Subject: Arms for lathe loading, 150 a year

We rent automated turning cells to small machine shops. The equipment stays ours, and our own fitters repair it. We need a six-axis handling arm on a 7.5 m floor track, with a three-jaw gripper, and would take 150 a year.

One arm serves a row of lathes, with 6 m between the first and last loading positions. It should cover that in 8 s. The wrist centre must reach 1.5 m from the arm's upright axis and enter each lathe through a window 700 mm wide and 250 mm high. Blanks are steel bar, 28 to 35 mm in diameter, up to 200 mm long and 1.5 kg. They must return to the same place within 0.2 mm. Some customers fit their own tools, so the flange must follow ISO 9409-1-50-4-M6 and carry 20 kg, centred up to 80 mm from the middle of its face.

What stands on the floor must fit a strip 9 m by 1.1 m; we may drill the concrete. Nothing we bring in may be longer than 3 m or heavier than 300 kg.

The cells run two shifts, about 4,000 hours a year, at 5 to 40 °C among chips and coolant mist. Our fitters call twice a year. They should be able to change any drive motor within an hour without taking the arm down, and we want few kinds of motor in the van.

We build the control cabinets. They supply 220 V three-phase and 24 V, and the shop has air at 6 bar. If power or air fails, the arm must stay where it is and keep its blank. ISO 10218-1 applies.

We can pay 40,000 euros each, without the cabinet.

## Design

**What the load asks of the joints**

The hard case is not the bar blank but the customer's 20 kg tool, held level at full stretch. I choose a 690 mm lower arm and an 800 mm forearm set 130 mm above the elbow. With the shoulder 170 mm ahead of axis 1, the wrist reaches 170 + 690 + √(800² + 130²) = 1,670 mm.

For the torques I estimate 25 kg for the lower arm, 42 kg for the elbow with its motors, 10 kg for the forearm and 12 kg for wrist and hand. About axis 2 that gives 9.81 × (20 × 1.68 + 12 × 1.50 + 10 × 1.04 + 42 × 0.69 + 25 × 0.33) = 970 N m. A 3 kW motor of 9.6 N m through 145:1 gives 1,390 N m before losses. The reducer is good for 1,225, and I rate the axis at 1,180.

Axis 3 needs about 9.81 × (20 × 0.99 + 12 × 0.81 + 10 × 0.35) = 320 N m, if the three wrist motors behind it balance the elbow. It has 410. Axis 1 carries no weight in torsion, but its bearing sees about 1,160 N m of static tilt from arm and tool, against 3,300 allowed. That bearing is already inside the hollow reducer, so I need no separate slewing ring.

At the wrist the tool's centre lies up to 180 mm from axis 5: 20 × 9.81 × 0.18 = 35 N m, against 47 on axis 5 and 51 on axis 4. Axis 6 needs 16 of its 21 N m. The wrist motors could give more than their reducers may carry, on axes 4 and 5 1.27 × 110 = 140 N m, so the amplifiers must limit their current. They must cap the peaks of axes 1 to 3 too: three times 1,390 N m would be 4,170 on axis 2, where I allow 3,000.

**Seven and a half metres in pieces of three**

Two track sections would each be 3.76 m long, so I make three of 2.51 m. Each is a ladder of 100 mm box beams with 8 mm walls, weighing about 220 kg bare with an end plate. Sawn and welded tube needs no pattern and keeps the price down, but welding pulls it out of true. So each section is stress relieved, and the seats for rail and rack are then milled in one setting, either side of a common rib. On site the beams are spliced, then reamed and dowelled in line. The rails bridge the frame's joints.

A ball screw loses twice. It would be a single 7 m piece, and at 40 mm diameter it would whirl near 100 rpm, while 1 m/s at 40 mm lead needs 1,500. A rack comes in nine lengths. Each is 0.4 mm short, so a gauge rack can set every joint in pitch. The 30-tooth pinion of module 2 is set into mesh by a jack screw.

Arm, carriage and tool come to about 350 kg, so 2 m/s² takes 700 N. The next smaller motor would give 3.2 × 10 / 0.03 = 1,070 N before losses, which leaves under 400 N for losses, friction and the drag chain. I fit the 3 kW motor of axes 1 and 2 instead, rated here at 2,800 N, for its reserve. Either way the seven motors come in three kinds.

With the arm stretched across the track, the two loaded blocks carry about 2.3 kN on average and the other two are lifted with about 0.6 kN. Profile rails hold both ways; plain rollers on top of a rail would not.

Two hydraulic shock absorbers of 25 mm stroke stop the carriage at each end. Carriage, arm, tool and motor rotor bring about 220 J at 1 m/s, and the drive may still push with three times its rated force: 220 + 8,400 × 0.025 = 430 J. A polyurethane buffer of 65 by 60 mm would take an estimated 240 J; the two absorbers take 680 J. Their force is 430 J / 25 mm = 17.2 kN on average and perhaps a quarter more at its peak, 21.5 kN. Half of that, 167 mm above the middle of a beam, twists each shoulder of the end plate with 1,800 N m. The plate is 25 mm thick, which leaves about 85 MPa of shear where the steel yields near 130.

The drag chain needs 2 × 145 + 60 = 350 mm of height at its bend. It cannot run under a cover 200 mm above the floor, so it lies in a tray alongside. The bend runs past the far end of the track, so the tray is shifted one bay that way.

**An arm on one side, motors in the open**

A forked lower arm would be stiffer in twist, but its second leg would stand where motor 2 comes out. I use one leg on the right and leave the motor free on the left. The arm is a hollow ductile iron casting. At its waist, about 116 by 64 mm, the stretched load gives 630 N m / 90 cm³ = 7 MPa. Stiffness matters here, not strength, and iron has over twice aluminium's. The inner wall is 13 mm and the others about 9, because the casting is fed through it.

Base and turret are ductile iron too. Beyond the elbow every kilogram loads two axes, so elbow, forearm and wrist housing are A356. At 150 a year sand casting pays for its patterns and asks for draft, cores and 3 mm of stock on machined faces.

**Getting through the window**

To face the chuck the hand turns sideways, which stands axis 5 upright. A motor directly on that axis would make the wrist 74 + 69 + 150 = 293 mm high, too much for the 250 mm window. I put the three wrist motors in a sheet-metal box behind the elbow and drive through the forearm: the forearm itself turns for axis 4, a tube inside it drives axis 5, and a shaft inside the tube drives axis 6. Bevel gears and short belts lead to strain-wave units. The wrist is then 171 mm high, over cover boss and clamp ear, and no motor goes into the lathe. The price is many small gears and bearings; the gears are keyed or screwed on, so that they come apart again.

The aluminium forearm grows more than the steel tube: 610 mm × 11 × 10⁻⁶ × 40 K = 0.27 mm. Only the tube's front bearing is held endways; the two rear ones have 1 mm to float.

The spur gears are turned, hobbed, case hardened and ground. The short shafts are turned; the long tube and the shaft in it are cut from stock and ground. The wrist's covers and body are milled from solid, and sheet parts are laser cut and folded where needed. Motors, reducers, rails, bearings and gripper are bought.

**Holding the blank**

The fingers open to 39.6 mm and close to 23.6 mm, so a 28 mm blank leaves 2.2 mm of stroke at each jaw. I expect about 205 N at each pad after guide friction. Three serrated pads at a friction of 0.25 hold about 150 N. A 1.5 kg blank swung at 200 degrees a second, 2 m out, pulls 40 N with its weight. A closing spring and a check valve keep the grip if air fails, and a pressure switch stops the arm. Every motor has a brake that closes without power.

**Lines, assembly and repair**

Cabinet cables plug in at the near end of the tray. From there the lines run through the chain to the carriage and the base. Seven lines rise through the hollow axis 1 in an acetal liner that turns with them. From their grip in the turret they have 0.92 m to twist in: 160 degrees either way is 174 degrees a metre. The trunks pass the shoulder in one sleeve, run through the lower arm and arch over to the elbow in a second.

The track is levelled, spliced and anchored first, then gets rails, racks and carriage. Base, turret and lower arm follow. Elbow, forearm and wrist motors are built on the bench and hung on as one, and the wrist body, its drives and the gripper come last. A pin through two reamed holes sets each arm axis to a known angle, also after a motor change; for axis 5 a wrist cover comes off first, for axis 6 the hand. The brakes are in the motors, so the arm must be propped before motor 2 or 3 comes out, and a heavy tool before a wrist motor does. The model has no prop yet, and a slip would drop the arm on the fitter. Before release the fitters need an adjustable prop that is fastened to arm or tool and carries it, with reserve, wherever it has stopped. Under the elbow of the stretched arm that is 970 / 0.69 = 1,400 N. Still to be worked out are its range of length, its grip on arm and tool, a foot that cannot slip on floor or track, and how it holds an arm that would tip backward.

**Check against the brief**

- Track: met, 7.52 m of frame and 6.68 m of stroke.
- 6 m in 8 s: met by calculation, 6.5 s at 1 m/s and 2 m/s².
- Reach: met, 1,670 mm.
- 20 kg at the flange: held by the static torques above, with estimated link masses; moving it at full speed is to be tested. The flange has the ISO pattern, with its locating pin pressed in.
- Window: met by the wrist at 171 of 250 mm in height and, with a 200 mm blank against the work stop, by wrist and hand at 444 + 62 = 506 of 700 mm in width. The air tubes hang in a bow and must be tried in a real lathe.
- Blanks: met for diameter; the grip holds by calculation and is to be tested. Longer, heavier bars would overhang the short pads and need a test.
- 0.2 mm: missed from 5 to 40 °C unless corrected, as the aluminium from elbow to wrist alone grows 800 mm × 22 × 10⁻⁶ × 35 K = 0.6 mm. The controller must correct for it from a fixed reference point at the lathes, which is not in the model yet. Repeatability at a steady temperature is to be tested.
- Floor strip: met, about 8.09 by 0.96 m, the arm's swing aside.
- Pieces brought in: met on length at 2.53 m, with the drag chain rolled up. By estimate the heaviest are a bare section and the arm, each about 220 kg.
- Two shifts, two visits a year and 5 to 40 °C: to be tested. An electric oiler feeds the four blocks and the rack, and the blocks have wipers. The rack lies open beside the cover, with a guard only round its pinion, and the track motor and the first three arm motors stand in the mist. Before release the rack needs a cover or wiper against chips, the motors' protection against coolant must be settled with their maker, and the life of reducers, belts and twisting lines worked out.
- Motor change within an hour: missed for motors 2 and 3, and under a heavy tool for the wrist motors, as long as there is no prop. The time is then to be tested, with the propping counted in. Four come off from outside, the three wrist motors once the rear box is off. The van carries three kinds.
- Power or air failure: brakes, spring and check valve are provided; to be tested.
- ISO 10218-1: to be assessed with the cabinet. The track ends in shock absorbers, and axes 1 to 3 have buffered stops.
- 40,000 euros: not costed; castings, machining and bought parts have still to be quoted. Welded tube, sand castings, catalogue motors and the rack serve it.

Weak spots remain. A runaway of axis 3 crushes its stop sleeve, and pin and sleeve must then be renewed. Whether the pin and the elbow's lug still stop the loaded arm is open, and must be calculated before release. Well forward along the track, the lower arm can meet the frame before its stop, and in other poses the arm can meet the floor or motor 1, so the controller must bar those zones. The whole weighs about 1,230 kg, most of it the track's steel.

design.py (build123d, millimetres) builds the pieces and their assembly, and ends with product, the parts list, where each made piece names the folder of its shop programs. Part 1 of 6:

FILE: design.py
"""Six-axis handling arm, 20 kg, on a 7.5 m floor track, with a three-jaw gripper."""
import functools
import math
from collections import defaultdict
from contextlib import contextmanager

from build123d import *


def sin(degrees):
    return math.sin(math.radians(degrees))


def cos(degrees):
    return math.cos(math.radians(degrees))


def circle_of(d, count, start=0, at=(0, 0)):
    return [(at[0] + d / 2 * cos(start + 360 * k / count), at[1] + d / 2 * sin(start + 360 * k / count)) for k in range(count)]


def polar(r, angle, at=(0, 0), aside=0):
    """A place on a ray from at, moved aside to the ray's left."""
    return at[0] + r * cos(angle) - aside * sin(angle), at[1] + r * sin(angle) + aside * cos(angle)


def grid_of(a, b, at=(0, 0)):
    return [(at[0] + i * a / 2, at[1] + j * b / 2) for i, j in ((-1, -1), (1, -1), (1, 1), (-1, 1))]


# ------------------------------------------------------------------ sizes: links and pose
BASE_Z, BASE_H, TURRET_GAP = 270, 290, 3
SHOULDER_OUT, SHOULDER_UP = 170, 157
ARM_LENGTH, ELBOW_OFFSET, FOREARM_LENGTH, WRIST_LENGTH = 690, 130, 800, 100
ARM_LEAN, FOREARM_RISE = 34.5, 3.5
STOCK, DRAFT, LEAD_IN, PLAY, TIGHT = 3, 1.5, 0.5, 0.06, 0.01  # TIGHT: bearing seats, m5 and N7
PITCH = {3: 0.5, 4: 0.7, 5: 0.8, 6: 1, 8: 1.25, 10: 1.5, 12: 1.75, 16: 2}
CLEARANCE = {3: 3.4, 4: 4.5, 5: 5.5, 6: 6.6, 8: 9, 10: 11, 12: 13.5, 16: 18}
HEAD_ROOM = {3: 6.5, 4: 8, 5: 10, 6: 11, 8: 15, 10: 18, 12: 20, 16: 26}
KEYS = {12: (4, 1.5), 14: (5, 2), 19: (6, 2.5), 20: (6, 2), 22: (6, 2.5), 25: (8, 3)}  # DIN 6885: width, and height above the shaft
KEY_H, KEY_L = 4, {12: 10, 20: 12}  # the loose keys of the wrist's shafts; the tube takes the low form of DIN 6885-3
KEYWAYS = {shaft: height + 0.3 for shaft, (_, height) in KEYS.items()} | {20: 2.8}  # DIN 6885-1: depth in the hub
ZERO_PIN = 6  # a pin through two reamed holes sets each axis to a known angle

# ------------------------------------------------------------------ sizes: track
RACK_MODULE, RACK_TEETH, RACK_SIDE, RACK_BACKLASH = 2, 133, 24, 0.04
RACK_LENGTH, RACK_GAP = RACK_TEETH * RACK_MODULE * math.pi, 0.4  # each rack is so much short of its teeth's length
SECTIONS, SECTION, TRACK_START = 3, 3 * RACK_LENGTH, -1030
TRACK_END, BAY = TRACK_START + SECTIONS * SECTION, SECTION / 5
BAYS = [(k - 2) * BAY for k in range(5)]
BEAM_X, BEAM_Z, BEAM_SIDE, BEAM_WALL = 215, 22, 100, 8
STRIP_X, STRIP_W, STRIP_T, STRIP_BAR = 227, 110, 8, 12
SEAT_Z = BEAM_Z + BEAM_SIDE + STRIP_T
RAIL_X, RAIL_W, RAIL_H, BLOCK_H = 195, 23, 22, 40  # size 25 profile rail
RAIL_HOLES = [30 + 60 * k for k in range(21)]  # to each side of a joint of the frame
RACK_BACK, RACK_SCREW_IN = 262, 9
RACK_PITCH = 120
RACK_HOLES = [(k - 3) * RACK_PITCH for k in range(7)]
RACK_LINE = RACK_BACK + RACK_SIDE - RACK_MODULE
COVER_W, COVER_T, COVER_Z, COVER_SCREW_X = 430, 3, 197, 120
CROSS_W, CROSS_H, CROSS_WALL, CROSS_YS = 60, 160, 4, [(k - 3) * 400 for k in range(7)]
OUTRIGGER_SIDE, OUTRIGGER_WALL, OUTRIGGER_END = 50, 6, 612
TRAY_X, TRAY_W, TRAY_H, TRAY_T, TRAY_WINDOW, TRAY_SCREWS = 495, 200, 100, 3, (115, 380), (-30, 30)
TRAY_Z, TRAY_START = BEAM_Z + OUTRIGGER_SIDE, TRACK_START + BAY
SOLE_XS, SOLE_L, SOLE_T, SOLE_YS = (170, 325), 116, 12, (-1170, -390, 390, 1170)
HOLD_DOWN_X = 234  # over each sole plate, a screw through strip, beam and plate holds the section on the machine while its seats are milled
FOOT_AT, ANCHOR_AT = (298, -28), (298, 28)  # on each sole plate
SPLICE_HOLES, SPLICE_PINS, SPLICE_T = (45, 100), (20, 125), 10
END_T, BUFFER_X, BUFFER_Z, BUFFER_D, BUFFER_L = 25, 38, 239, 65, 60  # two shock absorbers at each end; their collars stand clear of the cover and of the oiler's tank
BUFFER_THREAD, BUFFER_BODY, BUFFER_COLLAR, BUFFER_STROKE, BUFFER_NUT_T = 45, 70, 12, 25, 11
END_SHOULDER_Z, END_TOWER_X = SEAT_Z - 5, 160  # the end plate stays below and inside the seats, so that their cutter runs out over it
EARTH_AT, TRAY_EARTH_AT, FLAG_Z, FLAG_T = (235, 85), (90 - SECTION / 2, 40), 25, 3
CHAIN_X, CHAIN_W, CHAIN_H, CHAIN_PITCH, CHAIN_R, CHAIN_BEND_Y, CHAIN_END_Y = 490, 155, 60, 62.5, 145, 3620, 235

# ------------------------------------------------------------------ sizes: carriage
DECK_W, DECK_REAR, DECK_FRONT, DECK_T = 500, -400, 320, 24.5
LEG_Z, LEG_YS, LEG_L, LEG_FOOT, LEG_IN, LEG_RISER = SEAT_Z + BLOCK_H, (-205, 265), 80, 19.5, -24, (25, 55)
LEG_H = BASE_Z - DECK_T - LEG_Z
BLOCK_HOLES, LEG_HOLES, LEG_PIN = grid_of(35, 35), [(40, -22), (40, 22)], (40, 0)
DRIVE_LEG_YS = (0, -150)  # the drive plate hangs on two legs, one to each side of its pinion
PINION_TEETH, FELT_TEETH, GEARBOX_L, GEARBOX_PILOT, GEARBOX_PILOT_H = 30, 18, 110, 80, 12
DRIVE_HALF, MESH_THROW, JACK_Z = 64, 1, 13
DRIVE_AT = (RACK_LINE + RACK_MODULE * PINION_TEETH / 2, -320)
FELT_AT = (RACK_LINE + RACK_MODULE * FELT_TEETH / 2, DRIVE_AT[1] + 16 * math.pi * RACK_MODULE)
GEARBOX_HOLES = circle_of(100, 4, 45)
GUARD_H, GUARD_GAP, GUARD_HOLES = 46, 3, [(-8, 58), (28, 58)]
POST_AT, POST_SIDE, POST_H, POST_HOLES = (285, 215), 80, 132, grid_of(40, 40)
CHAIN_BRACKET_T, POST_CAP_T = 6, 12
ARM_CABLES, ARM_CABLE_PITCH = (17, 21), 19  # the two grey cables, which are tied side by side
CHAIN_HOLES = [(CHAIN_X + a, CHAIN_END_Y - 25) for a in TRAY_SCREWS]
OILER_AT, OILER_LID_Z, OILER_HOLES = (-57, -318), 160, (-85, 85)
OILER_BRACKET_T, OILER_FEET, DIVIDER_AT, DIVIDER_HOLES = 6, (-70, 70), (75, -255), (-36, 36)
SWITCH_AT, SWITCH_HOLES, SWITCH_GAP = (-240, -352), (-15, 15), 4
STRIKER_L, STRIKER_SIDE, STRIKER_GRIP, STRIKER_HOLES = 120, 40, 26, (-28, 0, 28)
STRIKER_YS = (DECK_REAR + STRIKER_SIDE / 2, DECK_FRONT - STRIKER_SIDE / 2)

# ------------------------------------------------------------------ sizes: motors and reducers
# frame: length, pilot, pilot's height, bolt circle, screw, flange, shaft, shaft's length
MOTORS = {130: (260, 110, 5, 145, 8, 14, 22, 57), 80: (200, 70, 3, 90, 5, 10, 19, 35), 60: (150, 50, 3, 70, 4, 8, 14, 30)}
MOTOR_RINGS, MOTOR_GROOVE = {130: (70, 3.5), 80: (48, 3.5)}, (5, 2.2)  # O-rings under the pilots' faces, and their grooves in the castings
PILOT_GAP, SHAFT_GAP, MOTOR_RIB_PITCH = 0.5, 2, 17  # a motor bears on its flange alone: its pilot and its shaft's end stand clear
PLATE_RING, MOTOR_COLLAR = (54, 1.5), 7  # the O-ring under a 60 frame's flange, and the shoulder on its shaft
# axis: flange, case, carrier, length, flange's front and back behind the output face, case screws, carrier screws
REDUCERS = {1: (222, 182, 140, 66, 22, 42, (203, 16, 8), (112, 12, 10)),
            2: (236, 186, 150, 86, 18, 34, (214, 12, 10), (116, 12, 10)),
            3: (159, 128, 100, 62, 16, 28, (145, 12, 6), (76, 10, 8))}
CARRIER_X, CARRIER_SPIGOT, CARRIER_PIN = 116, 4, (56, 0)
CARRIER_1_Z, CARRIER_1_DROP = BASE_H - CARRIER_SPIGOT, TURRET_GAP + CARRIER_SPIGOT  # above the base's underside, and below the turret's
RANGES = {1: (-160, 160), 2: (-145, 80), 3: (-75, 145)}
OVERRUN = 2  # degrees from each end of a range to its buffered stop


def motor_holes(frame, at=(0, 0)):
    return circle_of(MOTORS[frame][3], 4, 45, at)


def case_holes(axis, at=(0, 0)):
    d, count, _ = REDUCERS[axis][6]
    return circle_of(d, count, 180 / count, at)


def carrier_holes(axis, at=(0, 0)):
    d, count, _ = REDUCERS[axis][7]
    return circle_of(d, count, 180 / count, at)


# ------------------------------------------------------------------ sizes: base and turret
FOOT_SIDE, FOOT_T, FOOT_HOLES, FOOT_PINS = 342, 25, grid_of(270, 270), [(0, -152), (0, 152)]
COLUMN_R, BASE_WALL, BASE_ROOF = 113, 11, 25
PANEL_X, PANEL_Z, PANEL_SIZE, PANEL_T, PANEL_WINDOW = 165, 140, (164, 146), 4, (130, 112)
PANEL_HOLES, PLUG_YS, PLUG_Z = grid_of(150, 132, (0, PANEL_Z)), (-40, 40), PANEL_Z
PLUG_HOLES, PLUG_L, PLUG_WINDOW, AIR_Z = grid_of(32, 103), 93, (35, 86), 104  # size 16B
SOCKET_GASKET, SOCKET_GROOVE = (2, 1.8), (3, 1.5)  # width and height of the gasket in a socket's flange, and of its groove
UNION_RING = (13, 1.5)  # the O-ring under the air union's flange
GASKET_T, GASKET_GAP = 4, 3  # foam, squeezed down to its spacers
PANEL_SEAT = PANEL_X + GASKET_GAP
BOARD_SIZE, BOARD_T, BOARD_Z, BOARD_GAP, BOARD_HOLES = (44, 78), 1.6, 153, 5, grid_of(32, 68)
STOP_PIN, STOP_PAD, STOP_PAD_L, STOP_DEPTH = 25, 38, 20, 30  # a steel pin in a polyurethane sleeve, for axes 1 and 2
STOP_X, STOP_LUG_HALF, STOP_LUG_R, ZERO_1_R = -143, 24, 162, 150
TUBE_D, TUBE_BORE, TUBE_FLANGE, TUBE_FLANGE_T, TUBE_L = 48, 44, 64, 6, 107
LINER_D, LINER_BORE, LINER_COLLAR, LINER_L = 43, 39, 4, 138
TUBE_RING = 54  # the O-ring between the tube's flange and reducer 1
HARNESS = {"power": (2, 9.5, 14), "signal": (12, -2.5, 10), "air": (12.5, 6.5, 6), "power 1": (-10.5, 3, 12), "signal 1": (-8, 12, 5),
           "power 2": (0, -4.5, 12), "signal 2": (-8, -9.5, 5)}  # x, y and diameter of each line in the liner
LOOP_TIE_AT, LOOP_TIE_Z, LOOP_TIE_ANGLE, LOOP_BRACKET_T = (66, -41), 109, 31, 2  # the fixed end of the harness's loop in the base
LOOP_BRACKET_HOLES = [(-15, AIR_Z), (15, AIR_Z)]
HARNESS_SEAL_Z, HARNESS_SEAL_T = 99, 6
GEAR_MODULE, CENTRE_TEETH, TURN_PINION_TEETH, CENTRE_HOLES = 1.5, 70, 26, circle_of(66, 6)
MOTOR_1_AT, MOTOR_1_Z = (0, -GEAR_MODULE * (CENTRE_TEETH + TURN_PINION_TEETH) / 2), 129
SKIRT_R, SKIRT_H, NECK_R, NECK_H, GEAR_ROOM_H, CENTRE_GEAR_Z = 122, 47, 102, 105, 87, 67
SHOULDER = (SHOULDER_OUT, SHOULDER_UP)
CHEEK_IN, CHEEK_OUT, CHEEK_R, BOSS_R, MOTOR_2_X = 68, 90, 129, 101, 6
HARNESS_SLOT, TURRET_CLAMP_HOLES = (-25, 21, 105, 178), [(-50, 120), (-50, 148)]
STOP_2_R, STOP_2_ANGLE, LUG_X, LUG_2_RS, LUG_2_T = 141, -18, 109, (122, 151), 22  # the pad's place on the lower arm, and the lugs that it meets
ZERO_2_R, ZERO_2_ANGLE, ZERO_2_LEAN = 132, 17, 45  # the holes meet when the arm leans 45 degrees back
TURRET_PLUGS, SHOULDER_PLUGS = [(-66, 44), (-22, 76)], [(SHOULDER_OUT, SHOULDER_UP + 79), (SHOULDER_OUT + 79, SHOULDER_UP)]

# ------------------------------------------------------------------ sizes: lower arm (x along it, y to its rear, z outward)
ARM_IN, ARM_PARTING, ARM_WALL = CARRIER_X - CARRIER_SPIGOT, 122, 9
ARM_FEED_WALL = 13  # the inner wall is the way from the sprue and both risers to the corners, and freezes after them
HUB_R, HUB_OUT, RECESS_R, RECESS_FLOOR = (92, 68), (190, 166), (72, 52), (138, 132)
HUB_RELIEF, ARM_EARTH_AT = (42, 27), (-58, 0)
STOP_3_PIN, STOP_3_PAD, STOP_3_PAD_L, STOP_3_DEPTH = 25, 45, 23, 27  # holds four times the drive's peak; a runaway at full speed crushes the sleeve, and pin and sleeve are then renewed
STOP_3_R, STOP_3_ANGLE, LUG_3_X, ZERO_3_R, TOOLING_AT = 108, 167, 109, 92, (102, -122)
STOP_2_AT, STOP_3_AT = polar(STOP_2_R, STOP_2_ANGLE), polar(STOP_3_R, STOP_3_ANGLE, (ARM_LENGTH, 0))
ARM_FRONT, ARM_REAR, ARM_SLOPE = -85, 34, (112, 590)
HOOD_AT, HOOD_OFF, HOOD_HOLES, HOOD_W, HOOD_T = (84, ARM_LENGTH - 72), 0, (-19, 19), 58, 3
SLEEVE_D, SLEEVE_NECK_D, TIE_W, TIE_T, TIE_PITCH = 38, 28, 4.8, 1.3, 9
BADGE_AT, BADGE_SIZE = (535, -24), (84, 28)

# ------------------------------------------------------------------ sizes: elbow and forearm (y along axis 4, from above axis 3)
ELBOW_AT = (0, -ELBOW_OFFSET)
ELBOW_REAR, ELBOW_FRONT, ELBOW_HALF, ELBOW_TOP, ELBOW_R = -10, 95, 82, 103, 75
EAR_R, MOTOR_3_X, EAR_PLUGS = 84, 34, [(49, -ELBOW_OFFSET), (0, -ELBOW_OFFSET - 49)]
PARTITION, UNIT_4_PILOT, UNIT_4_L, UNIT_4_ROOM = (24, 34), 54, 54, 116
UNIT_4_FIXED, UNIT_4_OUT, ROLL_INPUT_HOLES = circle_of(70, 8, 22.5), circle_of(97, 8), circle_of(38, 4, 45)
ROLL_TEETH, ROLL_PINION_TEETH, ROLL_GEAR_Y, WRIST_MOTOR_X = 66, 30, (6, 18), 38
PITCH_GEAR_Y, PITCH_HUB, PITCH_HUB_Y, PITCH_SCREW_Y = (-8, 2), 35, -17, -12.5  # the pair of axis 5 has the same teeth and lies behind that of axis 4
WRIST_MOTOR_Z = math.sqrt((GEAR_MODULE * (ROLL_TEETH + ROLL_PINION_TEETH) / 2) ** 2 - WRIST_MOTOR_X ** 2)
MOTOR_4_AT, MOTOR_5_AT = (WRIST_MOTOR_X, WRIST_MOTOR_Z), (-WRIST_MOTOR_X, WRIST_MOTOR_Z)
GEAR_PLUGS, GEAR_PLUG_X, EYE_PLUG = [(8, 62), (8, -16)], (-80, -70), (55, 70)
PLATE_REAR, PLATE_STEP, PLATE_R, LANTERN_L = -34, -22, 70, 44
PLATE_SEAL_Y = PITCH_HUB_Y - 0.5  # the face of the seal behind the pitch gear
PLATE_HOLES, PLATE_PINS = [(0, 89), (-66, 22), (66, 22), (-54, -32), (54, -32)], [(0, 72), (0, -63)]
BOX_REAR, BOX_HALF, BOX_TOP, BOX_CREASE, BOX_BOTTOM, BOX_KEEL, BOX_T = -250, 75, 100, 16, -62, 26, 2
BOX_PLAY, BOX_SCREW_Y, BOX_SCREW_XS, BOX_SCREW_Z = 0.5, -28, (-50, 50), 45
BOX_LUG_Y, BOX_LUG_T = -238, 5
GROMMET_Y, GROMMET_D, LEAD_SLOT_Y, LEAD_SLOT, LEAD_ROWS = -118, 32, -112, (26, 52), (78, 68, 57, 43)
JUNCTION_AT, JUNCTION_HOLES, VALVE_AT, VALVE_HOLES = (10, -105), (-46, 46), (-16, -186), (-35, 35)
BRACKET_X, BRACKET_TOP, BRACKET_HOLES, BRACKET_TIE_AT, BRACKET_TIE_SPAN = 79, 106, [(24, 15), (60, 15)], (52, 81), 27
NOSE_END, NOSE_HOLES, JOURNAL_D, NOSE_BORE = 207, circle_of(128, 6), 75, 95
NOSE_SCREW_Y, JOURNAL_RELIEF, SEAL_SLEEVE_D, SEAL_SLEEVE_Y, ZERO_4_Y = 28, 74.6, 80, (191, 209), 123
CLAMP_W, CLAMP_T, CLAMP_EAR, CLAMP_GAP, CLAMP_YS = 12, 2.5, 16, 4, (220, 550)
ROLL_START, FOREARM_START, FOREARM_END, FOREARM_SPIGOT = PARTITION[1] + UNIT_4_L, 131, 540, 4
FOREARM_R, FOREARM_WALL, FLANGE_R, FLANGE_T, FOREARM_HOLES, WRIST_HOLES = 46, 8, 65, 24, circle_of(56, 8, 22.5), circle_of(107, 6, 30)
PITCH_TUBE, PITCH_TUBE_MIDDLE, PITCH_TUBE_BORE, SHAFT_D, SHAFT_COLLAR = 20, 21, 13, 12, 15
BUSH_D, BUSH_L, BUSH_DEPTH, BUSH_PLAY = 14, 12, 34, 0.025  # the shaft is f7 where it runs in the bushes, which are H7 once pressed in
BEARING_FLOAT = 1  # end room of the pitch tube's two rear bearings in their H7 seats, as the forearm grows with warmth
PITCH_TUBE_Y, CENTRE_SHAFT_Y, TUBE_SPACER = (-24, 640), (-46, 708), (PITCH_TUBE + 0.1, 22, 4)
CIRCLIP_T, CIRCLIP_GROOVE = 1.2, (33.7, 1.3)  # DIN 472 for a 32 mm bore

# ------------------------------------------------------------------ sizes: wrist and gripper
WRIST_HALF, WRIST_END_R, WRIST_NECK_R, WRIST_BLOCK_Y, THROAT_Y = 62, 68, 60, 621, 713
NEAR_FACE, FAR_FACE, FORK_HALF, WRIST_COVER_H, WRIST_COVER_R = 54, -69, 42.5, 20, 6
CROSS_5_Y, CROSS_6_Y = FOREARM_LENGTH - 147.5, FOREARM_LENGTH - 128  # belts 417-3M and 378-3M
COVER_HOLES = [(y, s * z) for y, z in ((634, 46), (740, 52), (FOREARM_LENGTH + 45, 39)) for s in (-1, 1)]
CARTRIDGE_D, CARTRIDGE_L, CARTRIDGE_HOLES, CARTRIDGE_WAY = 55, 24, circle_of(46, 4, 45), 39
CARTRIDGE_SPIGOT, CARTRIDGE_RING, CARTRIDGE_GROOVE = 5, (36, 1.5), (36.6, 2)
MITRE_BACK, WHEEL_BACK, BEVEL_PINION_BACK, SET_SCREW_IN = 30, 32, 45, 7  # from the cones' apex
BEVEL_TEETH, WHEEL_TEETH, SHIM_T, GEAR_KEY_IN = 20, 40, 2, 8
PULLEY_TEETH, PULLEY_D, BELT_W, BELT_BACK, BELT_Z, CROSS_SHAFT_L = 40, 37.4, 9, 1.2, 8, 54  # HTD 3M
TENSIONER_Y, TENSIONER_HOLES, TENSIONER_T, TENSIONER_THROW, ROLLER_D, BELT_BOW = 730, (-12, 0), 2.5, 15, 20, 11.7
WRIST_PLUGS, BODY_PLUG, ZERO_5_AT, ZERO_6_AT, ZERO_6_PIN = [(-8, 640), (-8, 672)], (0, -12), (52, 25), (0, 26), 4
UNIT_5_D, UNIT_5_BODY, UNIT_5_FLANGE, UNIT_5_FIXED, UNIT_5_OUT = 100, 80, 10, circle_of(90, 6), circle_of(29, 6)
UNIT_5_PINS, UNIT_6_PINS = circle_of(46, 2, 90), circle_of(34, 2, 90)  # dowels of 6 and 5 mm carry the outputs' torque
COVER_ROOM_H, COVER_BOSS_D, COVER_BOSS_H, COVER_PINS = 16.5, 36, 6, circle_of(113, 2, 90, (FOREARM_LENGTH, 0))
BODY_HALF, BODY_R, BODY_DROP = 40, 42, 58
UNIT_6_BACK, INPUT_6_SEAT, INPUT_6_TIP = 12, -34, 26  # the pilot of unit 6, and the far faces of its input shaft's two bearings from the wrist's centre
UNIT_6_PILOT, UNIT_6_FIXED, UNIT_6_OUT, TOOL_FLANGE_T = 58, circle_of(70, 6), circle_of(22, 6), 17
TOOL_D, TOOL_RECESS, TOOL_RECESS_H, TOOL_HOLES, TOOL_PIN = 63, 31.5, 6.5, circle_of(50, 4, 45), (25, 0)  # ISO 9409-1-50-4-M6
ADAPTER_D, ADAPTER_L, GRIPPER_D, GRIPPER_L, GRIPPER_HOLES = 84, 62, 82, 60, circle_of(73, 3, 60)
ADAPTER_SPIGOT, GRIPPER_PILOT, GRIPPER_PILOT_H, GRIPPER_PIN = 5, 30, 3, (24, 0)
ADAPTER_CHAMFER = 8  # clears the wrist housing at the ends of axis 5
JAW_DROP, JAW_STROKE, JAW_XS, FINGER_L, FINGER_HOLES = 8, 8, (14, 54), 117, [(39, -5), (39, 5)]
FINGER_W, FINGER_PINS, TEETH_Z, TEETH_DEPTH = 20, [(26, 0), (48, 0)], range(84, 111, 2), 0.7
FINGER_FOOT, FINGER_FACE, FINGER_BACK, FINGER_TIP, FINGER_ROOT, FINGER_TOE = 10, 20, 31, 27, 3.2, 0.2
AIR_PORTS, AIR_PORT_Z, AIR_PORT_R = (90, 38), 8, 55  # to close and to open
STAR_GAP, STAR_T, STAR_R, STAR_W, GRIPPER_TURN = 18, 4, 50, 10, 30

YELLOW, GREY, RED, WHITE, BLACK = "#f7a80a paint", "#59616e paint", "#d94a2b paint", "#dcdde0 paint", "#232326 paint"

# ------------------------------------------------------------------ features
# A side such as "+x" is the way a face looks; level is its coordinate, and (a, b) are the other two in the order x, y, z.
PIECES, CUTS = {}, []


def way(side):
    return Vector(*[float(side[0] + "1") * (side[1] == axis) for axis in "xyz"])


def spot(side, level, at=(0, 0)):
    point = list(at)
    point.insert("xyz".index(side[-1]), level)
    return Vector(*point)


def seat(side, level, at=(0, 0)):
    return Plane(spot(side, level, at), x_dir=(0, 1, 0) if side[1] == "x" else (1, 0, 0), z_dir=way(side))


def across(axis, level):
    return {"x": Plane.YZ.offset(level), "y": Plane.XZ.offset(-level), "z": Plane.XY.offset(level)}[axis[-1]]


def recorded(make):
    """The piece is built once, and keeps the list of its machined features as .cuts."""
    @functools.cache
    def once(*sizes):
        CUTS.append([])
        part = make(*sizes)
        part.cuts = CUTS.pop()
        return part
    return once


def made(name, material, finish):
    PIECES[name] = {"folder": name.lower().replace(" ", "_"), "material": material, "finish": finish}
    return recorded


def bought(name, sold_as, finish, grams=None, material="steel", **more):
    PIECES[name] = {"bought": sold_as, "finish": finish, "material": material, **({"grams": grams} if grams else {}), **more}
    return recorded


def spun(profile, plane=Plane.XY):
    """The solid of revolution of an outline (radius, height[, corner radius]) about the plane's z."""
    with BuildSketch() as outline:
        Polygon(*[p[:2] for p in profile], align=None)
        for r, z, corner in (p for p in profile if len(p) > 2):
            fillet(outline.vertices().sort_by_distance((r, z, 0))[0], corner)
    return plane * Solid.revolve(Plane.XZ * outline.face(), 360, Axis.Z)


def turned(profile, plane=Plane.XY):
    CUTS[-1].append({"kind": "turn", "profile": profile})
    add(spun(profile, plane))


def bush(bore, d, z0, z1, mode=Mode.ADD):
    add(spun([(bore / 2, z0), (d / 2, z0), (d / 2, z1), (bore / 2, z1)]), mode=mode)


def block(xs, ys, zs, mode=Mode.ADD):
    with Locations(tuple(sum(span) / 2 for span in (xs, ys, zs))):
        Box(*(abs(span[1] - span[0]) for span in (xs, ys, zs)), mode=mode)


def prism(face, side, level, length, taper=0):
    """An outline, drawn in (a, b), drawn out from level toward side."""
    return Solid.extrude_taper(seat(side, level) * (face if side in ("+x", "-y", "+z") else face.mirror(Plane.XZ)), way(side) * length, taper) if taper \
        else Solid.extrude(across(side, level) * face, way(side) * length)


def round_cut(kind, side, level, spots, profile, **sizes):
    CUTS[-1].append({"kind": kind, "side": side, "level": level, "spots": spots, **sizes})
    tool = spun(profile if kind in ("groove", "chamfer") else [(0, profile[0][1]), *profile])
    add([seat(side, level, at) * tool for at in spots], mode=Mode.SUBTRACT)


def drilled(side, level, spots, d, depth):
    round_cut("drill", side, level, spots, [(d / 2, 0), (d / 2, -depth), (0, -depth)], d=d, depth=depth)


def tapped(side, level, spots, size, depth, through=False):
    core = round(size - PITCH[size], 1)
    drill = depth if through else depth + 2 * PITCH[size]
    below = [(0, -depth)] if through else [(core / 2, -depth), (core / 2, -drill), (0, -drill - 0.18 * core)]
    round_cut("tap", side, level, spots, [(size / 2, 0), (size / 2, -depth), *below], d=size, depth=depth, core=core, drill=drill, through=through)


def sunk(side, level, spots, d, depth):
    round_cut("sink", side, level, spots, [(d / 2, 0), (d / 2, -depth), (0, -depth)], d=d, depth=depth)


def counterbored(side, level, spots, size, head_depth, depth):
    sunk(side, level, spots, HEAD_ROOM[size], head_depth)
    drilled(side, level - head_depth * float(side[0] + "1"), spots, CLEARANCE[size], depth - head_depth)


def reamed(side, level, spots, d, depth, through=False):
    core = d - (0.2 if d <= 13 else 0.25)
    round_cut("ream", side, level, spots, [(d / 2, 0), (d / 2, -depth), (core / 2, -depth), (core / 2, -depth - 1), (0, -depth - 1 - 0.18 * core)], d=d, depth=depth, core=core, through=through)


def bored(side, level, d, depth, spots=((0, 0),), lead=LEAD_IN):
    """A milled or bored round; those with a lead-in are seats."""
    mouth = [(d / 2 + lead, 0), (d / 2, -lead)] if lead else [(d / 2, 0)]
    round_cut("bore", side, level, spots, [*mouth, (d / 2, -depth), (0, -depth)], d=d, depth=depth, lead=lead)


def milled(side, floor, face, height):
    """Clears all that stands on the floor within the outline."""
    CUTS[-1].append({"kind": "clear", "side": side, "level": floor, "face": face, "height": height})
    add(prism(face, side, floor, height), mode=Mode.SUBTRACT)


def grooved(side, level, d, outside, width):
    round_cut("groove", side, level, [(0, 0)], [(d / 2, 0), (outside / 2, 0), (outside / 2, -width), (d / 2, -width)], d=d, outside=outside, depth=width)


def keyway(bore, z0, z1):
    width, floor = KEYS[bore][0], bore / 2 + KEYWAYS[bore]
    CUTS[-1].append({"kind": "keyway", "w": width, "to": floor, "span": (z0, z1)})
    block((0, floor), (-width / 2, width / 2), (z0, z1), Mode.SUBTRACT)


def key(shaft, z0, z1):
    width, height = KEYS[shaft]
    block((0, shaft / 2 + height), (-width / 2 + 0.01, width / 2 - 0.01), (z0, z1))


def keyseat(shaft, z):
    """The seat of a round-ended key on +x, its middle at z."""
    floor = shaft / 2 + KEYS[shaft][1] - KEY_H
    slotted("+x", floor, Pos(0, z) * Rot(0, 0, 90) * key_plan(shaft), shaft / 2 - floor + TIGHT, 3)


def key_plan(shaft):
    with BuildSketch() as plan:
        SlotOverall(KEY_L[shaft], KEYS[shaft][0])
    return plan.face()


def slotted(side, floor, face, height, cutter):
    """A slot or ring groove that is no wider than two of its cutter."""
    CUTS[-1].append({"kind": "slot", "side": side, "level": floor, "face": face, "height": height, "tool": cutter})
    add(prism(face, side, floor, height), mode=Mode.SUBTRACT)


def ring_groove(side, level, ring, width, depth, at=(0, 0)):
    """The milled groove of an O-ring in a face; the ring lies against its outer wall, where the grease presses it."""
    outer = ring[0] + 2 * ring[1]
    slotted(side, level - depth * float(side[0] + "1"), disc(outer, at).cut(disc(outer - 2 * width, at)).face(), depth, width)


def recessed(d, root, z, width):
    """A turned groove from z upward, in a journal or a bore of d."""
    CUTS[-1].append({"kind": "recess", "d": d, "root": root, "span": (z, z + width)})
    bush(*sorted((root, d + math.copysign(1, d - root))), z, z + width, Mode.SUBTRACT)


def serrated(x, zs, depth, width):
    """Vee grooves of 90 degrees across a face that looks toward -x; x is their root."""
    CUTS[-1].append({"kind": "serrate", "side": "-x", "level": x, "spots": [(s * width / 2, z) for z in zs for s in (-1, 1)], "depth": depth})
    add([prism(outline((x, z), (x - depth - 0.1, z + depth + 0.1), (x - depth - 0.1, z - depth - 0.1)), "+y", -width / 2, width) for z in zs], mode=Mode.SUBTRACT)


def chamfered(side, level, d, lead):
    """The lead-in on the end of a milled journal."""
    round_cut("chamfer", side, level, [(0, 0)], [(d / 2 - lead, 0), (d / 2 + lead, 0), (d / 2 + lead, -2 * lead)], d=d, lead=lead)


def disc(d, at=(0, 0)):
    return Pos(at) * Face(Wire.make_circle(d / 2))


def outline(*corners):
    """A face from corners (a, b[, radius])."""
    with BuildSketch() as sketch:
        Polygon(*[c[:2] for c in corners], align=None)
        for a, b, radius in (c for c in corners if len(c) > 2):
            fillet(sketch.vertices().sort_by_distance((a, b, 0))[0], radius)
    face = sketch.face()
    return face if face.normal_at().Z > 0 else -face


def panel(a0, a1, b0, b1, radius=0):
    return outline(*[(a, b, radius) if radius else (a, b) for a, b in ((a0, b0), (a1, b0), (a1, b1), (a0, b1))])


def folded(line, thickness, radius):
    """The section of a bent sheet: line is one of its faces, the metal lies to its left; radius is inside each bend."""
    points = [Vector(*p) for p in line]
    runs = [(b - a).normalized() for a, b in zip(points, points[1:])]
    lefts = [Vector(-run.Y, run.X) for run in runs]
    back = [p + (a + b) * (thickness / (1 + a.dot(b))) for p, a, b in zip(points, lefts[:1] + lefts, lefts + lefts[-1:])]
    turns = [None, *(a.cross(b).Z > 0 for a, b in zip(runs, runs[1:])), None]
    corner = lambda p, turn, outer: (p.X, p.Y) if turn is None else (p.X, p.Y, radius + thickness * (turn == outer))
    return outline(*[corner(p, t, True) for p, t in zip(points, turns)], *[corner(p, t, False) for p, t in zip(back[::-1], turns[::-1])])


def box_section(w, h, wall):
    return panel(-w / 2, w / 2, -h / 2, h / 2, 2 * wall).cut(panel(wall - w / 2, w / 2 - wall, wall - h / 2, h / 2 - wall, wall)).face()


BACKLASH, PRESSURE_ANGLE = 0.1, 20


def flank(module, teeth, backlash=BACKLASH):
    """Radius and half angle (degrees) of an involute tooth at four heights, from root to tip."""
    pitch = module * teeth / 2
    base, root, tip = pitch * cos(PRESSURE_ANGLE), pitch - 1.25 * module, pitch + module
    involute = lambda r: math.tan(a := math.acos(min(base / r, 1))) - a
    half = lambda r: math.degrees((math.pi * module - 2 * backlash) / 4 / pitch + involute(pitch) - involute(r))
    start = max(base, root + 0.2 * module)
    return [(r, half(r)) for r in (root, start, (start + tip) / 2, tip)]


def spur(module, teeth, backlash=BACKLASH):
    """A spur gear's outline, with a tooth on +x."""
    rows, edges = flank(module, teeth, backlash), []
    for k in range(teeth):
        up, down, after = ([(r * cos(a := 360 * n / teeth + s * half), r * sin(a)) for r, half in rows] for n, s in ((k, -1), (k, 1), (k + 1, -1)))
        edges += [Edge.make_line(*up[:2]), Edge.make_three_point_arc(*up[1:]), Edge.make_line(up[3], down[3]),
                  Edge.make_three_point_arc(*down[:0:-1]), Edge.make_line(down[1], down[0]), Edge.make_line(down[0], after[0])]
    return Face(Wire(edges))


def toothed(module, teeth, z0, z1, backlash=BACKLASH):
    """Cuts the teeth into a blank that is turned to the tip circle."""
    CUTS[-1].append({"kind": "hob", "module": module, "teeth": teeth, "span": (z0, z1), "backlash": backlash})
    add(prism(disc(module * (teeth + 6)).cut(spur(module, teeth, backlash)).face(), "+z", z0, z1 - z0), mode=Mode.SUBTRACT)


def squircle(y, x0, x1, half, fullness):
    """A section across y: fullness 2 is an ellipse, 8 nearly square."""
    scale_at = lambda a: (abs(cos(a)) ** fullness + abs(sin(a)) ** fullness) ** (-1 / fullness)
    points = [((x0 + x1) / 2 + (x1 - x0) / 2 * scale_at(a) * cos(a), y, half * scale_at(a) * sin(a)) for a in range(-90, 270, 15)]
    return Wire([Edge.make_spline(points, periodic=True, parameters=list(range(25)))])


# ================================================================== track
@made("Beam", "mild steel S235", WHITE)
def make_beam():
    with BuildPart() as beam:
        add(prism(box_section(BEAM_SIDE, BEAM_SIDE, BEAM_WALL), "+y", -SECTION / 2, SECTION))
        tapped("+x", BEAM_SIDE / 2, [(s * (SECTION / 2 - y), 0) for s in (-1, 1) for y in SPLICE_HOLES], 8, BEAM_WALL, through=True)
        reamed("+x", BEAM_SIDE / 2, [(s * (SECTION / 2 - y), 0) for s in (-1, 1) for y in SPLICE_PINS], 8, BEAM_WALL, through=True)
        for side, level, size in (("+z", BEAM_SIDE / 2, 6), ("-z", -BEAM_SIDE / 2, 8)):
            drilled(side, level, [(HOLD_DOWN_X - BEAM_X, y) for y in SOLE_YS], CLEARANCE[size], BEAM_WALL)
    return beam.part


@made("Seat strip", "mild steel S235", WHITE)
def make_seat_strip():
    half = SECTION / 2
    with BuildPart() as strip:  # both seats are milled after welding; the rib between them is the datum of rail and rack
        block((-STRIP_W / 2, STRIP_W / 2), (-half, half), (0, STRIP_BAR))
        for xs in ((-STRIP_W, RAIL_X + RAIL_W / 2 - STRIP_X), (RACK_BACK - STRIP_X, STRIP_W)):
            milled("+z", STRIP_T, panel(*xs, -half - 50, half + 50), STRIP_BAR - STRIP_T)
        drilled("+z", STRIP_BAR, [(HOLD_DOWN_X - STRIP_X, y) for y in SOLE_YS], CLEARANCE[6], STRIP_BAR)
        tapped("+z", STRIP_T, [(RAIL_X - STRIP_X, s * (half - y)) for s in (-1, 1) for y in RAIL_HOLES], 6, STRIP_T, through=True)
        tapped("+z", STRIP_T, [(RACK_BACK + RACK_SCREW_IN - STRIP_X, k * RACK_LENGTH + y) for k in (-1, 0, 1) for y in RACK_HOLES], 6, STRIP_T, through=True)
    return strip.part


@made("Cross member", "mild steel S235", WHITE)
def make_cross_member():
    half = BEAM_X - BEAM_SIDE / 2
    with BuildPart() as member:  # ties the beams and carries the cover
        add(prism(box_section(CROSS_W, CROSS_H, CROSS_WALL), "+x", -half, 2 * half))
        tapped("+z", CROSS_H / 2, [(-COVER_SCREW_X, 0), (COVER_SCREW_X, 0)], 5, CROSS_WALL, through=True)
    return member.part


@made("Outrigger", "mild steel S235", WHITE)
def make_outrigger():
    start = BEAM_X + BEAM_SIDE / 2
    with BuildPart() as outrigger:
        add(prism(box_section(OUTRIGGER_SIDE, OUTRIGGER_SIDE, OUTRIGGER_WALL), "+x", start - TRAY_X, OUTRIGGER_END - start))
        tapped("+z", OUTRIGGER_SIDE / 2, [(CHAIN_X - TRAY_X + x, 0) for x in TRAY_SCREWS], 6, OUTRIGGER_WALL, through=True)
    return outrigger.part


@made("Sole plate", "mild steel S235", WHITE)
def make_sole_plate():
    with BuildPart() as sole:  # stands on a levelling foot, and a floor anchor beside it draws it down
        add(prism(panel(*SOLE_XS, -SOLE_L / 2, SOLE_L / 2, 12), "+z", 0, SOLE_T))
        tapped("+z", SOLE_T, [FOOT_AT], 16, SOLE_T, through=True)
        drilled("+z", SOLE_T, [ANCHOR_AT], CLEARANCE[16], SOLE_T)
        drilled("-z", 0, [(HOLD_DOWN_X, 0)], CLEARANCE[8], SOLE_T)
    return sole.part


@made("Splice plate", "mild steel S235", WHITE)
def make_splice_plate():
    with BuildPart() as splice:  # pinned to both beams once the sections are in line
        with BuildSketch():
            RectangleRounded(2 * SPLICE_PINS[1] + 36, 40, 8)
        extrude(amount=SPLICE_T)
        drilled("+z", SPLICE_T, [(s * x, 0) for s in (-1, 1) for x in SPLICE_HOLES], CLEARANCE[8], SPLICE_T)
        reamed("+z", SPLICE_T, [(s * x, 0) for s in (-1, 1) for x in SPLICE_PINS], 8, SPLICE_T, through=True)
    return splice.part


@made("End plate", "mild steel S235", WHITE)
def make_end_plate():
    half, top, ear = STRIP_X + STRIP_W / 2 + 8, COVER_Z + COVER_T, BUFFER_X + 40
    right = [(half, 10, 6), (half, END_SHOULDER_Z, 12), (END_TOWER_X, END_SHOULDER_Z, 5), (END_TOWER_X, top, 12), (ear + 27, top, 10), (ear, BUFFER_Z + BUFFER_D / 2 + 1.5, 15)]
    with BuildPart() as plate:
        add(prism(outline(*right, *[(-x, z, corner) for x, z, corner in right[::-1]]), "+z", 0, END_T))
        bored("+z", END_T, BUFFER_THREAD + 1, END_T, [(-BUFFER_X, BUFFER_Z), (BUFFER_X, BUFFER_Z)], lead=0)
        tapped("+z", END_T, [EARTH_AT], 6, 14)
    return plate.part


@made("Rack", "steel C45", "blackened steel")
def make_rack():
    pitch, lean = math.pi * RACK_MODULE, math.tan(math.radians(PRESSURE_ANGLE))
    line, back = 0, RACK_BACK - RACK_LINE
    tooth = [(h * RACK_MODULE, s * (pitch / 4 - RACK_BACKLASH / 2 - h * RACK_MODULE * lean)) for h, s in ((-1.25, -1), (1, -1), (1, 1), (-1.25, 1))]
    end = (RACK_LENGTH - RACK_GAP) / 2
    with BuildPart() as rack:  # each end lies in a tooth gap and stands off the next rack, so that a gauge rack can set the joint in pitch
        with BuildSketch():
            teeth = [(line + x, (k - RACK_TEETH // 2) * pitch + y) for k in range(RACK_TEETH) for x, y in tooth]
            Polygon((back, -end), (tooth[0][0], -end), *teeth, (tooth[0][0], end), (back, end), align=None)
        extrude(amount=RACK_SIDE)
        counterbored("+z", RACK_SIDE, [(back + RACK_SCREW_IN, y) for y in RACK_HOLES], 6, 7, RACK_SIDE)
    return rack.part


@made("Track cover", "mild steel S235", WHITE)
def make_track_cover():
    with BuildPart() as cover:
        with BuildSketch():
            RectangleRounded(COVER_W, SECTION - 2, 3)
        extrude(amount=COVER_T)
        drilled("+z", COVER_T, [(s * COVER_SCREW_X, y) for s in (-1, 1) for y in CROSS_YS], CLEARANCE[5], COVER_T)
    return cover.part


@made("Chain tray", "steel DC01", WHITE)
def make_chain_tray():
    half, (window_w, window_l) = TRAY_W / 2, TRAY_WINDOW
    with BuildPart() as tray:
        add(prism(folded([(-half, TRAY_H), (-half, 0), (half, 0), (half, TRAY_H)], TRAY_T, TRAY_T), "+y", 1 - SECTION / 2, SECTION - 2))
        with BuildSketch():
            with Locations(*[(CHAIN_X - TRAY_X, y + BAY / 2) for y in BAYS[:-1]]):
                RectangleRounded(window_w, window_l, 10)
        extrude(amount=TRAY_T, mode=Mode.SUBTRACT)
        drilled("+z", TRAY_T, [(CHAIN_X - TRAY_X + x, y) for x in TRAY_SCREWS for y in BAYS], CLEARANCE[6], TRAY_T)
        drilled("-x", -half, [TRAY_EARTH_AT], CLEARANCE[6], TRAY_T)  # the earth point, left bare
    return tray.part


@made("Limit flag", "mild steel S235", "zinc steel")
def make_limit_flag():
    with BuildPart() as flag:  # damps the limit switch 100 mm before the shock absorbers are reached
        add(prism(panel(-10, 46, -50, RACK_PITCH + 40, 4), "+z", 0, FLAG_T))
        drilled("+z", FLAG_T, [(0, 0), (0, RACK_PITCH)], CLEARANCE[6], FLAG_T)
    return flag.part


@bought("Flag spacer", "spacer sleeve 16x6.4x25", "zinc steel", 33)
def make_flag_spacer():
    with BuildPart() as spacer:
        bush(6.4, 16, 0, FLAG_Z)
    return spacer.part


RAIL_FLANK = [(RAIL_W / 2, 0), (RAIL_W / 2, 7), (8, 10), (8, 13), (RAIL_W / 2, 16), (RAIL_W / 2, RAIL_H - 2), (RAIL_W / 2 - 2, RAIL_H)]


def rail_features(start, holes):
    add(prism(outline(*RAIL_FLANK, *[(-x, z) for x, z in RAIL_FLANK[::-1]]), "+y", start, SECTION / 2 - start))
    counterbored("+z", RAIL_H, [(0, y) for y in holes], 6, 9, RAIL_H)


@bought("Rail", "profile rail size 25, cut to length, ends ground for butt joints", "steel", 8000)
def make_rail():
    with BuildPart() as rail:  # its middle lies over a joint of the frame
        rail_features(-SECTION / 2, [s * y for s in (-1, 1) for y in RAIL_HOLES])
    return rail.part


@bought("End rail", "profile rail size 25, half length, ends ground for butt joints", "steel", 4000)
def make_end_rail():
    with BuildPart() as rail:
        rail_features(0, RAIL_HOLES)
    return rail.part


@bought("Guide block", "profile rail block size 25, square type, with wipers", "steel", 510)
def make_guide_block():
    groove = [(x + PLAY, z + PLAY * (z > 19)) for x, z in RAIL_FLANK]
    with BuildPart() as guide:
        block((-24, 24), (-29, 29), (5.5, BLOCK_H))
        block((-23, 23), (-42, 42), (6, BLOCK_H - 1))
        add(prism(outline(*groove, *[(-x, z) for x, z in groove[::-1]]), "+y", -42, 84), mode=Mode.SUBTRACT)
        tapped("+z", BLOCK_H, BLOCK_HOLES, 6, 9)
    return guide.part


@bought("Levelling foot", "levelling foot M16x50 with a 60 mm disc", "zinc steel", 180,
        threads=[{"male": True, "d": 16, "pitch": 2, "from": [0, 0, 5], "to": [0, 0, 50]}])
def make_levelling_foot():
    with BuildPart() as foot:
        turned([(0, 0), (30, 0), (30, 4), (12, 5), (8, 5), (8, 49), (7, 50), (0, 50)])
        with BuildSketch(Plane.XY.offset(50)):
            RegularPolygon(4, 6, major_radius=False)
        extrude(amount=-8, mode=Mode.SUBTRACT)
    return foot.part


@bought("Shock absorber", f"hydraulic shock absorber M{BUFFER_THREAD}x1.5, {BUFFER_STROKE} mm stroke, 340 J a stroke, with stop collar", "blackened steel", 1300,
        threads=[{"male": True, "d": BUFFER_THREAD, "pitch": 1.5, "from": [0, 0, 0], "to": [0, 0, -BUFFER_BODY]}])
def make_shock_absorber():
    r, head = BUFFER_THREAD / 2, BUFFER_L - 10
    face = head - BUFFER_STROKE
    with BuildPart() as absorber:  # z = 0 is the end plate's inner face, on which the collar bears
        turned([(0, -BUFFER_BODY), (r - 1, -BUFFER_BODY), (r, 1 - BUFFER_BODY), (r, 0), (BUFFER_D / 2, 0), (BUFFER_D / 2, BUFFER_COLLAR), (r, BUFFER_COLLAR), (r, face),
                (8, face), (8, head), (17, head), (17, BUFFER_L - 1), (16, BUFFER_L), (0, BUFFER_L)])
    return absorber.part


@bought("Absorber nut", f"lock nut DIN 981 KM9, M{BUFFER_THREAD}x1.5", "blackened steel", 140,
        threads=[{"male": False, "d": BUFFER_THREAD, "pitch": 1.5, "from": [0, 0, 0], "to": [0, 0, BUFFER_NUT_T]}])
def make_absorber_nut():
    with BuildPart() as nut:
        bush(BUFFER_THREAD, BUFFER_D, 0, BUFFER_NUT_T)
        with PolarLocations(BUFFER_D / 2, 4):
            Box(5, 6, 3 * BUFFER_NUT_T, mode=Mode.SUBTRACT)
    return nut.part


CHAIN_FIXED_Y, CHAIN_LOW, CHAIN_HIGH = TRAY_START + BAY / 2, TRAY_Z + TRAY_T, BASE_Z + POST_H + CHAIN_BRACKET_T


CHAIN = "drag chain 60x155 R145 with end brackets, in filled nylon"
CHAIN_SPLIT_Y, CHAIN_TAIL_Y, CHAIN_FREE_Y = CHAIN_BEND_Y - 690, 1000, CHAIN_BEND_Y - 60


def chain_line():
    """The chain's middle (y, z): round the bend, sagging onto the lower run, and up to the carriage."""
    low, high, lying, top = (z + CHAIN_H / 2 for z in (CHAIN_LOW, CHAIN_HIGH, CHAIN_LOW + CHAIN_H + 1, CHAIN_LOW + 2 * CHAIN_R))
    with BuildLine() as line:
        Line((CHAIN_FREE_Y, low), (CHAIN_BEND_Y, low))
        ThreePointArc((CHAIN_BEND_Y, low), (CHAIN_BEND_Y + CHAIN_R, low + CHAIN_R), (CHAIN_BEND_Y, top))
        FilletPolyline((CHAIN_BEND_Y, top), (CHAIN_BEND_Y - 120, top), (2330, lying), (900, lying), (CHAIN_END_Y + 190, high), (CHAIN_END_Y, high), radius=2 * CHAIN_R)
    return Wire(line.edges())

def chain_links(line, width, height, plate, caps=True):
    """Two rows of side plates along the line, with an inner and an outer cross bar and two pivot caps to each link."""
    count, bar = round(line.length / CHAIN_PITCH), height / 2 - 4
    pins = [line.position_at(k / count) for k in range(count + 1)]
    links = [Location((a + b) / 2, math.degrees(math.atan2(b.Y - a.Y, b.X - a.X))) for a, b in zip(pins, pins[1:])]
    with BuildSketch() as side:
        add([disc(height - 1, (pin.X, pin.Y)) for pin in pins])
        add([link * panel(-CHAIN_PITCH / 2, CHAIN_PITCH / 2, 2 - height / 2, height / 2 - 2) for link in links])
    bars = [link * panel(-11, 11, s * bar - 3 * (s > 0), s * bar + 3 * (s < 0)) for link in links for s in (-1, 1)]
    pivots = [prism(disc(20, (pin.X, pin.Y)), "+x", x, 1) for pin in pins * caps for x in (-width / 2 - 1, width / 2)]
    return [prism(side.face(), "+x", x, plate) for x in (-width / 2, width / 2 - plate)] + [prism(face, "+x", plate - width / 2, width - 2 * plate) for face in bars] + pivots


def chain_bracket(y, z):
    block((-CHAIN_W / 2 + 2, CHAIN_W / 2 - 2), (y - 14, y + 36), (z, z + 4))
    drilled("+z", z + 4, [(x, y) for x in TRAY_SCREWS], CLEARANCE[6], 4)


@bought("Chain lower run", CHAIN, "#1b1b1d plastic", 5200, "PA6-GF30")
def make_chain_lower_run():
    middle = CHAIN_LOW + CHAIN_H / 2
    with BuildPart() as run:
        add(chain_links(Edge.make_line((CHAIN_FIXED_Y + 25, middle), (CHAIN_SPLIT_Y, middle)), CHAIN_W, CHAIN_H, 10))
        chain_bracket(CHAIN_FIXED_Y, CHAIN_LOW)
    return run.part


SUPPLY_W, SUPPLY_L, SUPPLY_TOP, SUPPLY_PITCH, SUPPLY_Z, SUPPLY_EARTH_Z = 174, 130, 230, 60, 150, 218
SUPPLY_BACK, SUPPLY_EARTH_XS = CHAIN_FIXED_Y - 14 - SUPPLY_L, (TRAY_X - 60, TRAY_X - 74)


@bought("Supply connector", "connector box with three keyed sockets size 16B (9 poles of 40 A, 26 of 16 A, 72 for signals), air inlet, 8 A fuse for the 24 V line and earth terminal",
        "#a4a8ad paint", 2900, "aluminium")
def make_supply_connector():
    face, middle = SUPPLY_BACK + SUPPLY_L, TRAY_X - CHAIN_X
    with BuildPart() as housing:  # takes the cabinet's plugs for the seven motors, their brakes and encoders, and the air hose; all lead off along the tray, under the carriage's loops
        add(prism(panel(middle - SUPPLY_W / 2, middle + SUPPLY_W / 2, CHAIN_LOW, SUPPLY_TOP, 5), "-y", face, SUPPLY_L))
        block((-45, 45), (face - 1, CHAIN_FIXED_Y + 10), (CHAIN_LOW + 4, CHAIN_LOW + 8))
        drilled("+z", CHAIN_LOW + 8, [(x, CHAIN_FIXED_Y) for x in TRAY_SCREWS], CLEARANCE[6], 4)
        with BuildSketch(seat("-y", SUPPLY_BACK, (middle, SUPPLY_Z))):
            with GridLocations(SUPPLY_PITCH, 0, 3, 1):
                RectangleRounded(42, PLUG_L, 5)
                RectangleRounded(*PLUG_WINDOW, 3, mode=Mode.SUBTRACT)
        extrude(amount=25)
        add(spun([(0, 0), (8, 0), (8, 22), (6, 22), (6, 6), (0, 6)], seat("-y", SUPPLY_BACK, (middle + SUPPLY_PITCH, SUPPLY_EARTH_Z))))
    return housing.part


@bought("Earth lug", "ring terminal M6 for a 6 mm2 earth wire, with toothed washer", "zinc steel", 3, "copper")
def make_earth_lug():
    with BuildPart() as lug:
        bush(6.4, 12, 0, 1)
        block((5, 12), (-3, 3), (0, 1))
        add(spun([(0, 0), (3, 0), (3, 9), (0, 9)], seat("+x", 11, (0, 3.2))))
    return lug.part


@bought("Chain upper run", CHAIN, "#1b1b1d plastic", 9000, "PA6-GF30")
def make_chain_upper_run():
    middle = CHAIN_LOW + CHAIN_H / 2
    with BuildPart() as run:
        add(chain_links(chain_line(), CHAIN_W, CHAIN_H, 10) + chain_links(Edge.make_line((CHAIN_TAIL_Y, middle), (CHAIN_FREE_Y - 6, middle)), CHAIN_W - 21, CHAIN_H - 15, 8, False))
        block((10 - CHAIN_W / 2, CHAIN_W / 2 - 10), (CHAIN_FREE_Y - 12, CHAIN_FREE_Y), (middle - 18, middle - 14))
        chain_bracket(CHAIN_HOLES[0][1], CHAIN_HIGH)
    return run.part


# ================================================================== carriage
DECK_LEGS = [(s, y) for y in LEG_YS for s in (1, -1)] + [(1, LEG_YS[0] + DRIVE_LEG_YS[1])]
DECK_LEG_HOLES = [(s * (RAIL_X + a), y + b) for s, y in DECK_LEGS for a, b in LEG_HOLES]
DECK_LEG_PINS = [(RAIL_X + LEG_PIN[0], LEG_YS[0] + y) for y in DRIVE_LEG_YS]
DECK_POST_HOLES = [(POST_AT[0] + a, POST_AT[1] + b) for a, b in POST_HOLES]
DECK_OILER_HOLES = [(OILER_AT[0] + x, OILER_AT[1] + 32) for x in OILER_FEET]
DECK_DIVIDER_HOLES = [(DIVIDER_AT[0] + x, DIVIDER_AT[1]) for x in DIVIDER_HOLES]
DECK_SWITCH_HOLES = [(SWITCH_AT[0], SWITCH_AT[1] + y) for y in SWITCH_HOLES]
DECK_STRIKER_HOLES = [(x, y) for y in STRIKER_YS for x in STRIKER_HOLES]


@made("Carriage plate", "mild steel S235", RED)
def make_carriage_plate():
    half, (post_x, post_y), ear = DECK_W / 2, POST_AT, POST_SIDE / 2 + 8
    notch = (DRIVE_AT[0] - 68, DRIVE_AT[1] + 78)
    with BuildPart() as deck:
        add(prism(outline((-half, DECK_REAR, 12), (notch[0], DECK_REAR, 12), (notch[0], notch[1] - 10, 12), (half, notch[1], 12), (half, post_y - ear, 12),
                          (post_x + ear, post_y - ear, 12), (post_x + ear, post_y + ear, 12), (half, post_y + ear, 12), (half, DECK_FRONT, 12),
                          (-half, DECK_FRONT, 12)), "-z", 0, DECK_T))
        drilled("+z", 0, DECK_LEG_HOLES, CLEARANCE[10], DECK_T)
        drilled("+z", 0, DECK_POST_HOLES, CLEARANCE[8], DECK_T)
        drilled("+z", 0, DECK_SWITCH_HOLES, CLEARANCE[5], DECK_T)
        tapped("+z", 0, FOOT_HOLES, 16, DECK_T, through=True)
        reamed("+z", 0, FOOT_PINS + DECK_LEG_PINS, 8, DECK_T, through=True)
        tapped("+z", 0, DECK_OILER_HOLES, 8, 14)
        tapped("+z", 0, DECK_DIVIDER_HOLES, 5, 12)
        tapped("-z", -DECK_T, DECK_STRIKER_HOLES, 10, 16)
    return deck.part


@made("Striker", "mild steel S235", RED)
def make_striker():
    with BuildPart() as striker:  # under each end of the carriage plate and flush with it, so that the shock absorbers' whole heads bear
        block((-STRIKER_L / 2, STRIKER_L / 2), (-STRIKER_SIDE / 2, STRIKER_SIDE / 2), (-STRIKER_SIDE, 0))
        counterbored("-z", -STRIKER_SIDE, [(x, 0) for x in STRIKER_HOLES], 10, STRIKER_SIDE - STRIKER_GRIP, STRIKER_SIDE)
    return striker.part


def leg_features(plan, legs):
    """The plate reaches under the cover's edge to its guide block; both its faces are ground."""
    add(prism(plan, "+z", 0, LEG_FOOT))
    counterbored("+z", LEG_FOOT, BLOCK_HOLES, 6, 7, LEG_FOOT)
    tapped("+z", LEG_FOOT, [(a, y + b) for y in legs for a, b in LEG_HOLES], 10, LEG_FOOT, through=True)


@made("Block plate", "mild steel S235", RED)
def make_block_plate():
    with BuildPart() as plate:
        leg_features(panel(LEG_IN, LEG_RISER[1] + 3, -LEG_L / 2, LEG_L / 2, 3), [0])
    return plate.part


@made("Drive plate", "mild steel S235", RED)
def make_drive_plate():
    (x, y), felt = ((x - RAIL_X, y - LEG_YS[0]) for x, y in (DRIVE_AT, FELT_AT))
    front, rear, inner, edge = LEG_L / 2, DRIVE_LEG_YS[1] - LEG_L / 2 - 3, LEG_RISER[0] - 3, x + DRIVE_HALF
    with BuildPart() as plate:  # the gearbox slides in the slot, and a jack screw sets the pinion into the rack
        leg_features(outline((LEG_IN, front, 3), (LEG_IN, -front, 3), (inner, -front, 12), (inner, rear, 3), (edge, rear, 15), (edge, y + DRIVE_HALF, 15), (x + 16, front, 15)), DRIVE_LEG_YS)
        with BuildSketch():
            with Locations((x, y)):
                SlotCenterToCenter(2 * MESH_THROW, GEARBOX_PILOT + 0.5)
        extrude(amount=LEG_FOOT, mode=Mode.SUBTRACT)
        drilled("-z", 0, [(x + a, y + b) for a, b in GEARBOX_HOLES], 8 + 2 * MESH_THROW, LEG_FOOT)
        reamed("+z", LEG_FOOT, [(LEG_PIN[0], leg) for leg in DRIVE_LEG_YS], 8, LEG_FOOT, through=True)
        tapped("+x", edge, [(y, JACK_Z)], 6, DRIVE_HALF - GEARBOX_PILOT / 2, through=True)
        tapped("-z", 0, [felt], 8, LEG_FOOT, through=True)
        tapped("-z", 0, [(x + a, y + b) for a, b in GUARD_HOLES], 6, LEG_FOOT, through=True)
    return plate.part


def guard_plan():
    return panel(-52, 50, -50, FELT_AT[1] - DRIVE_AT[1] + 30, 8)
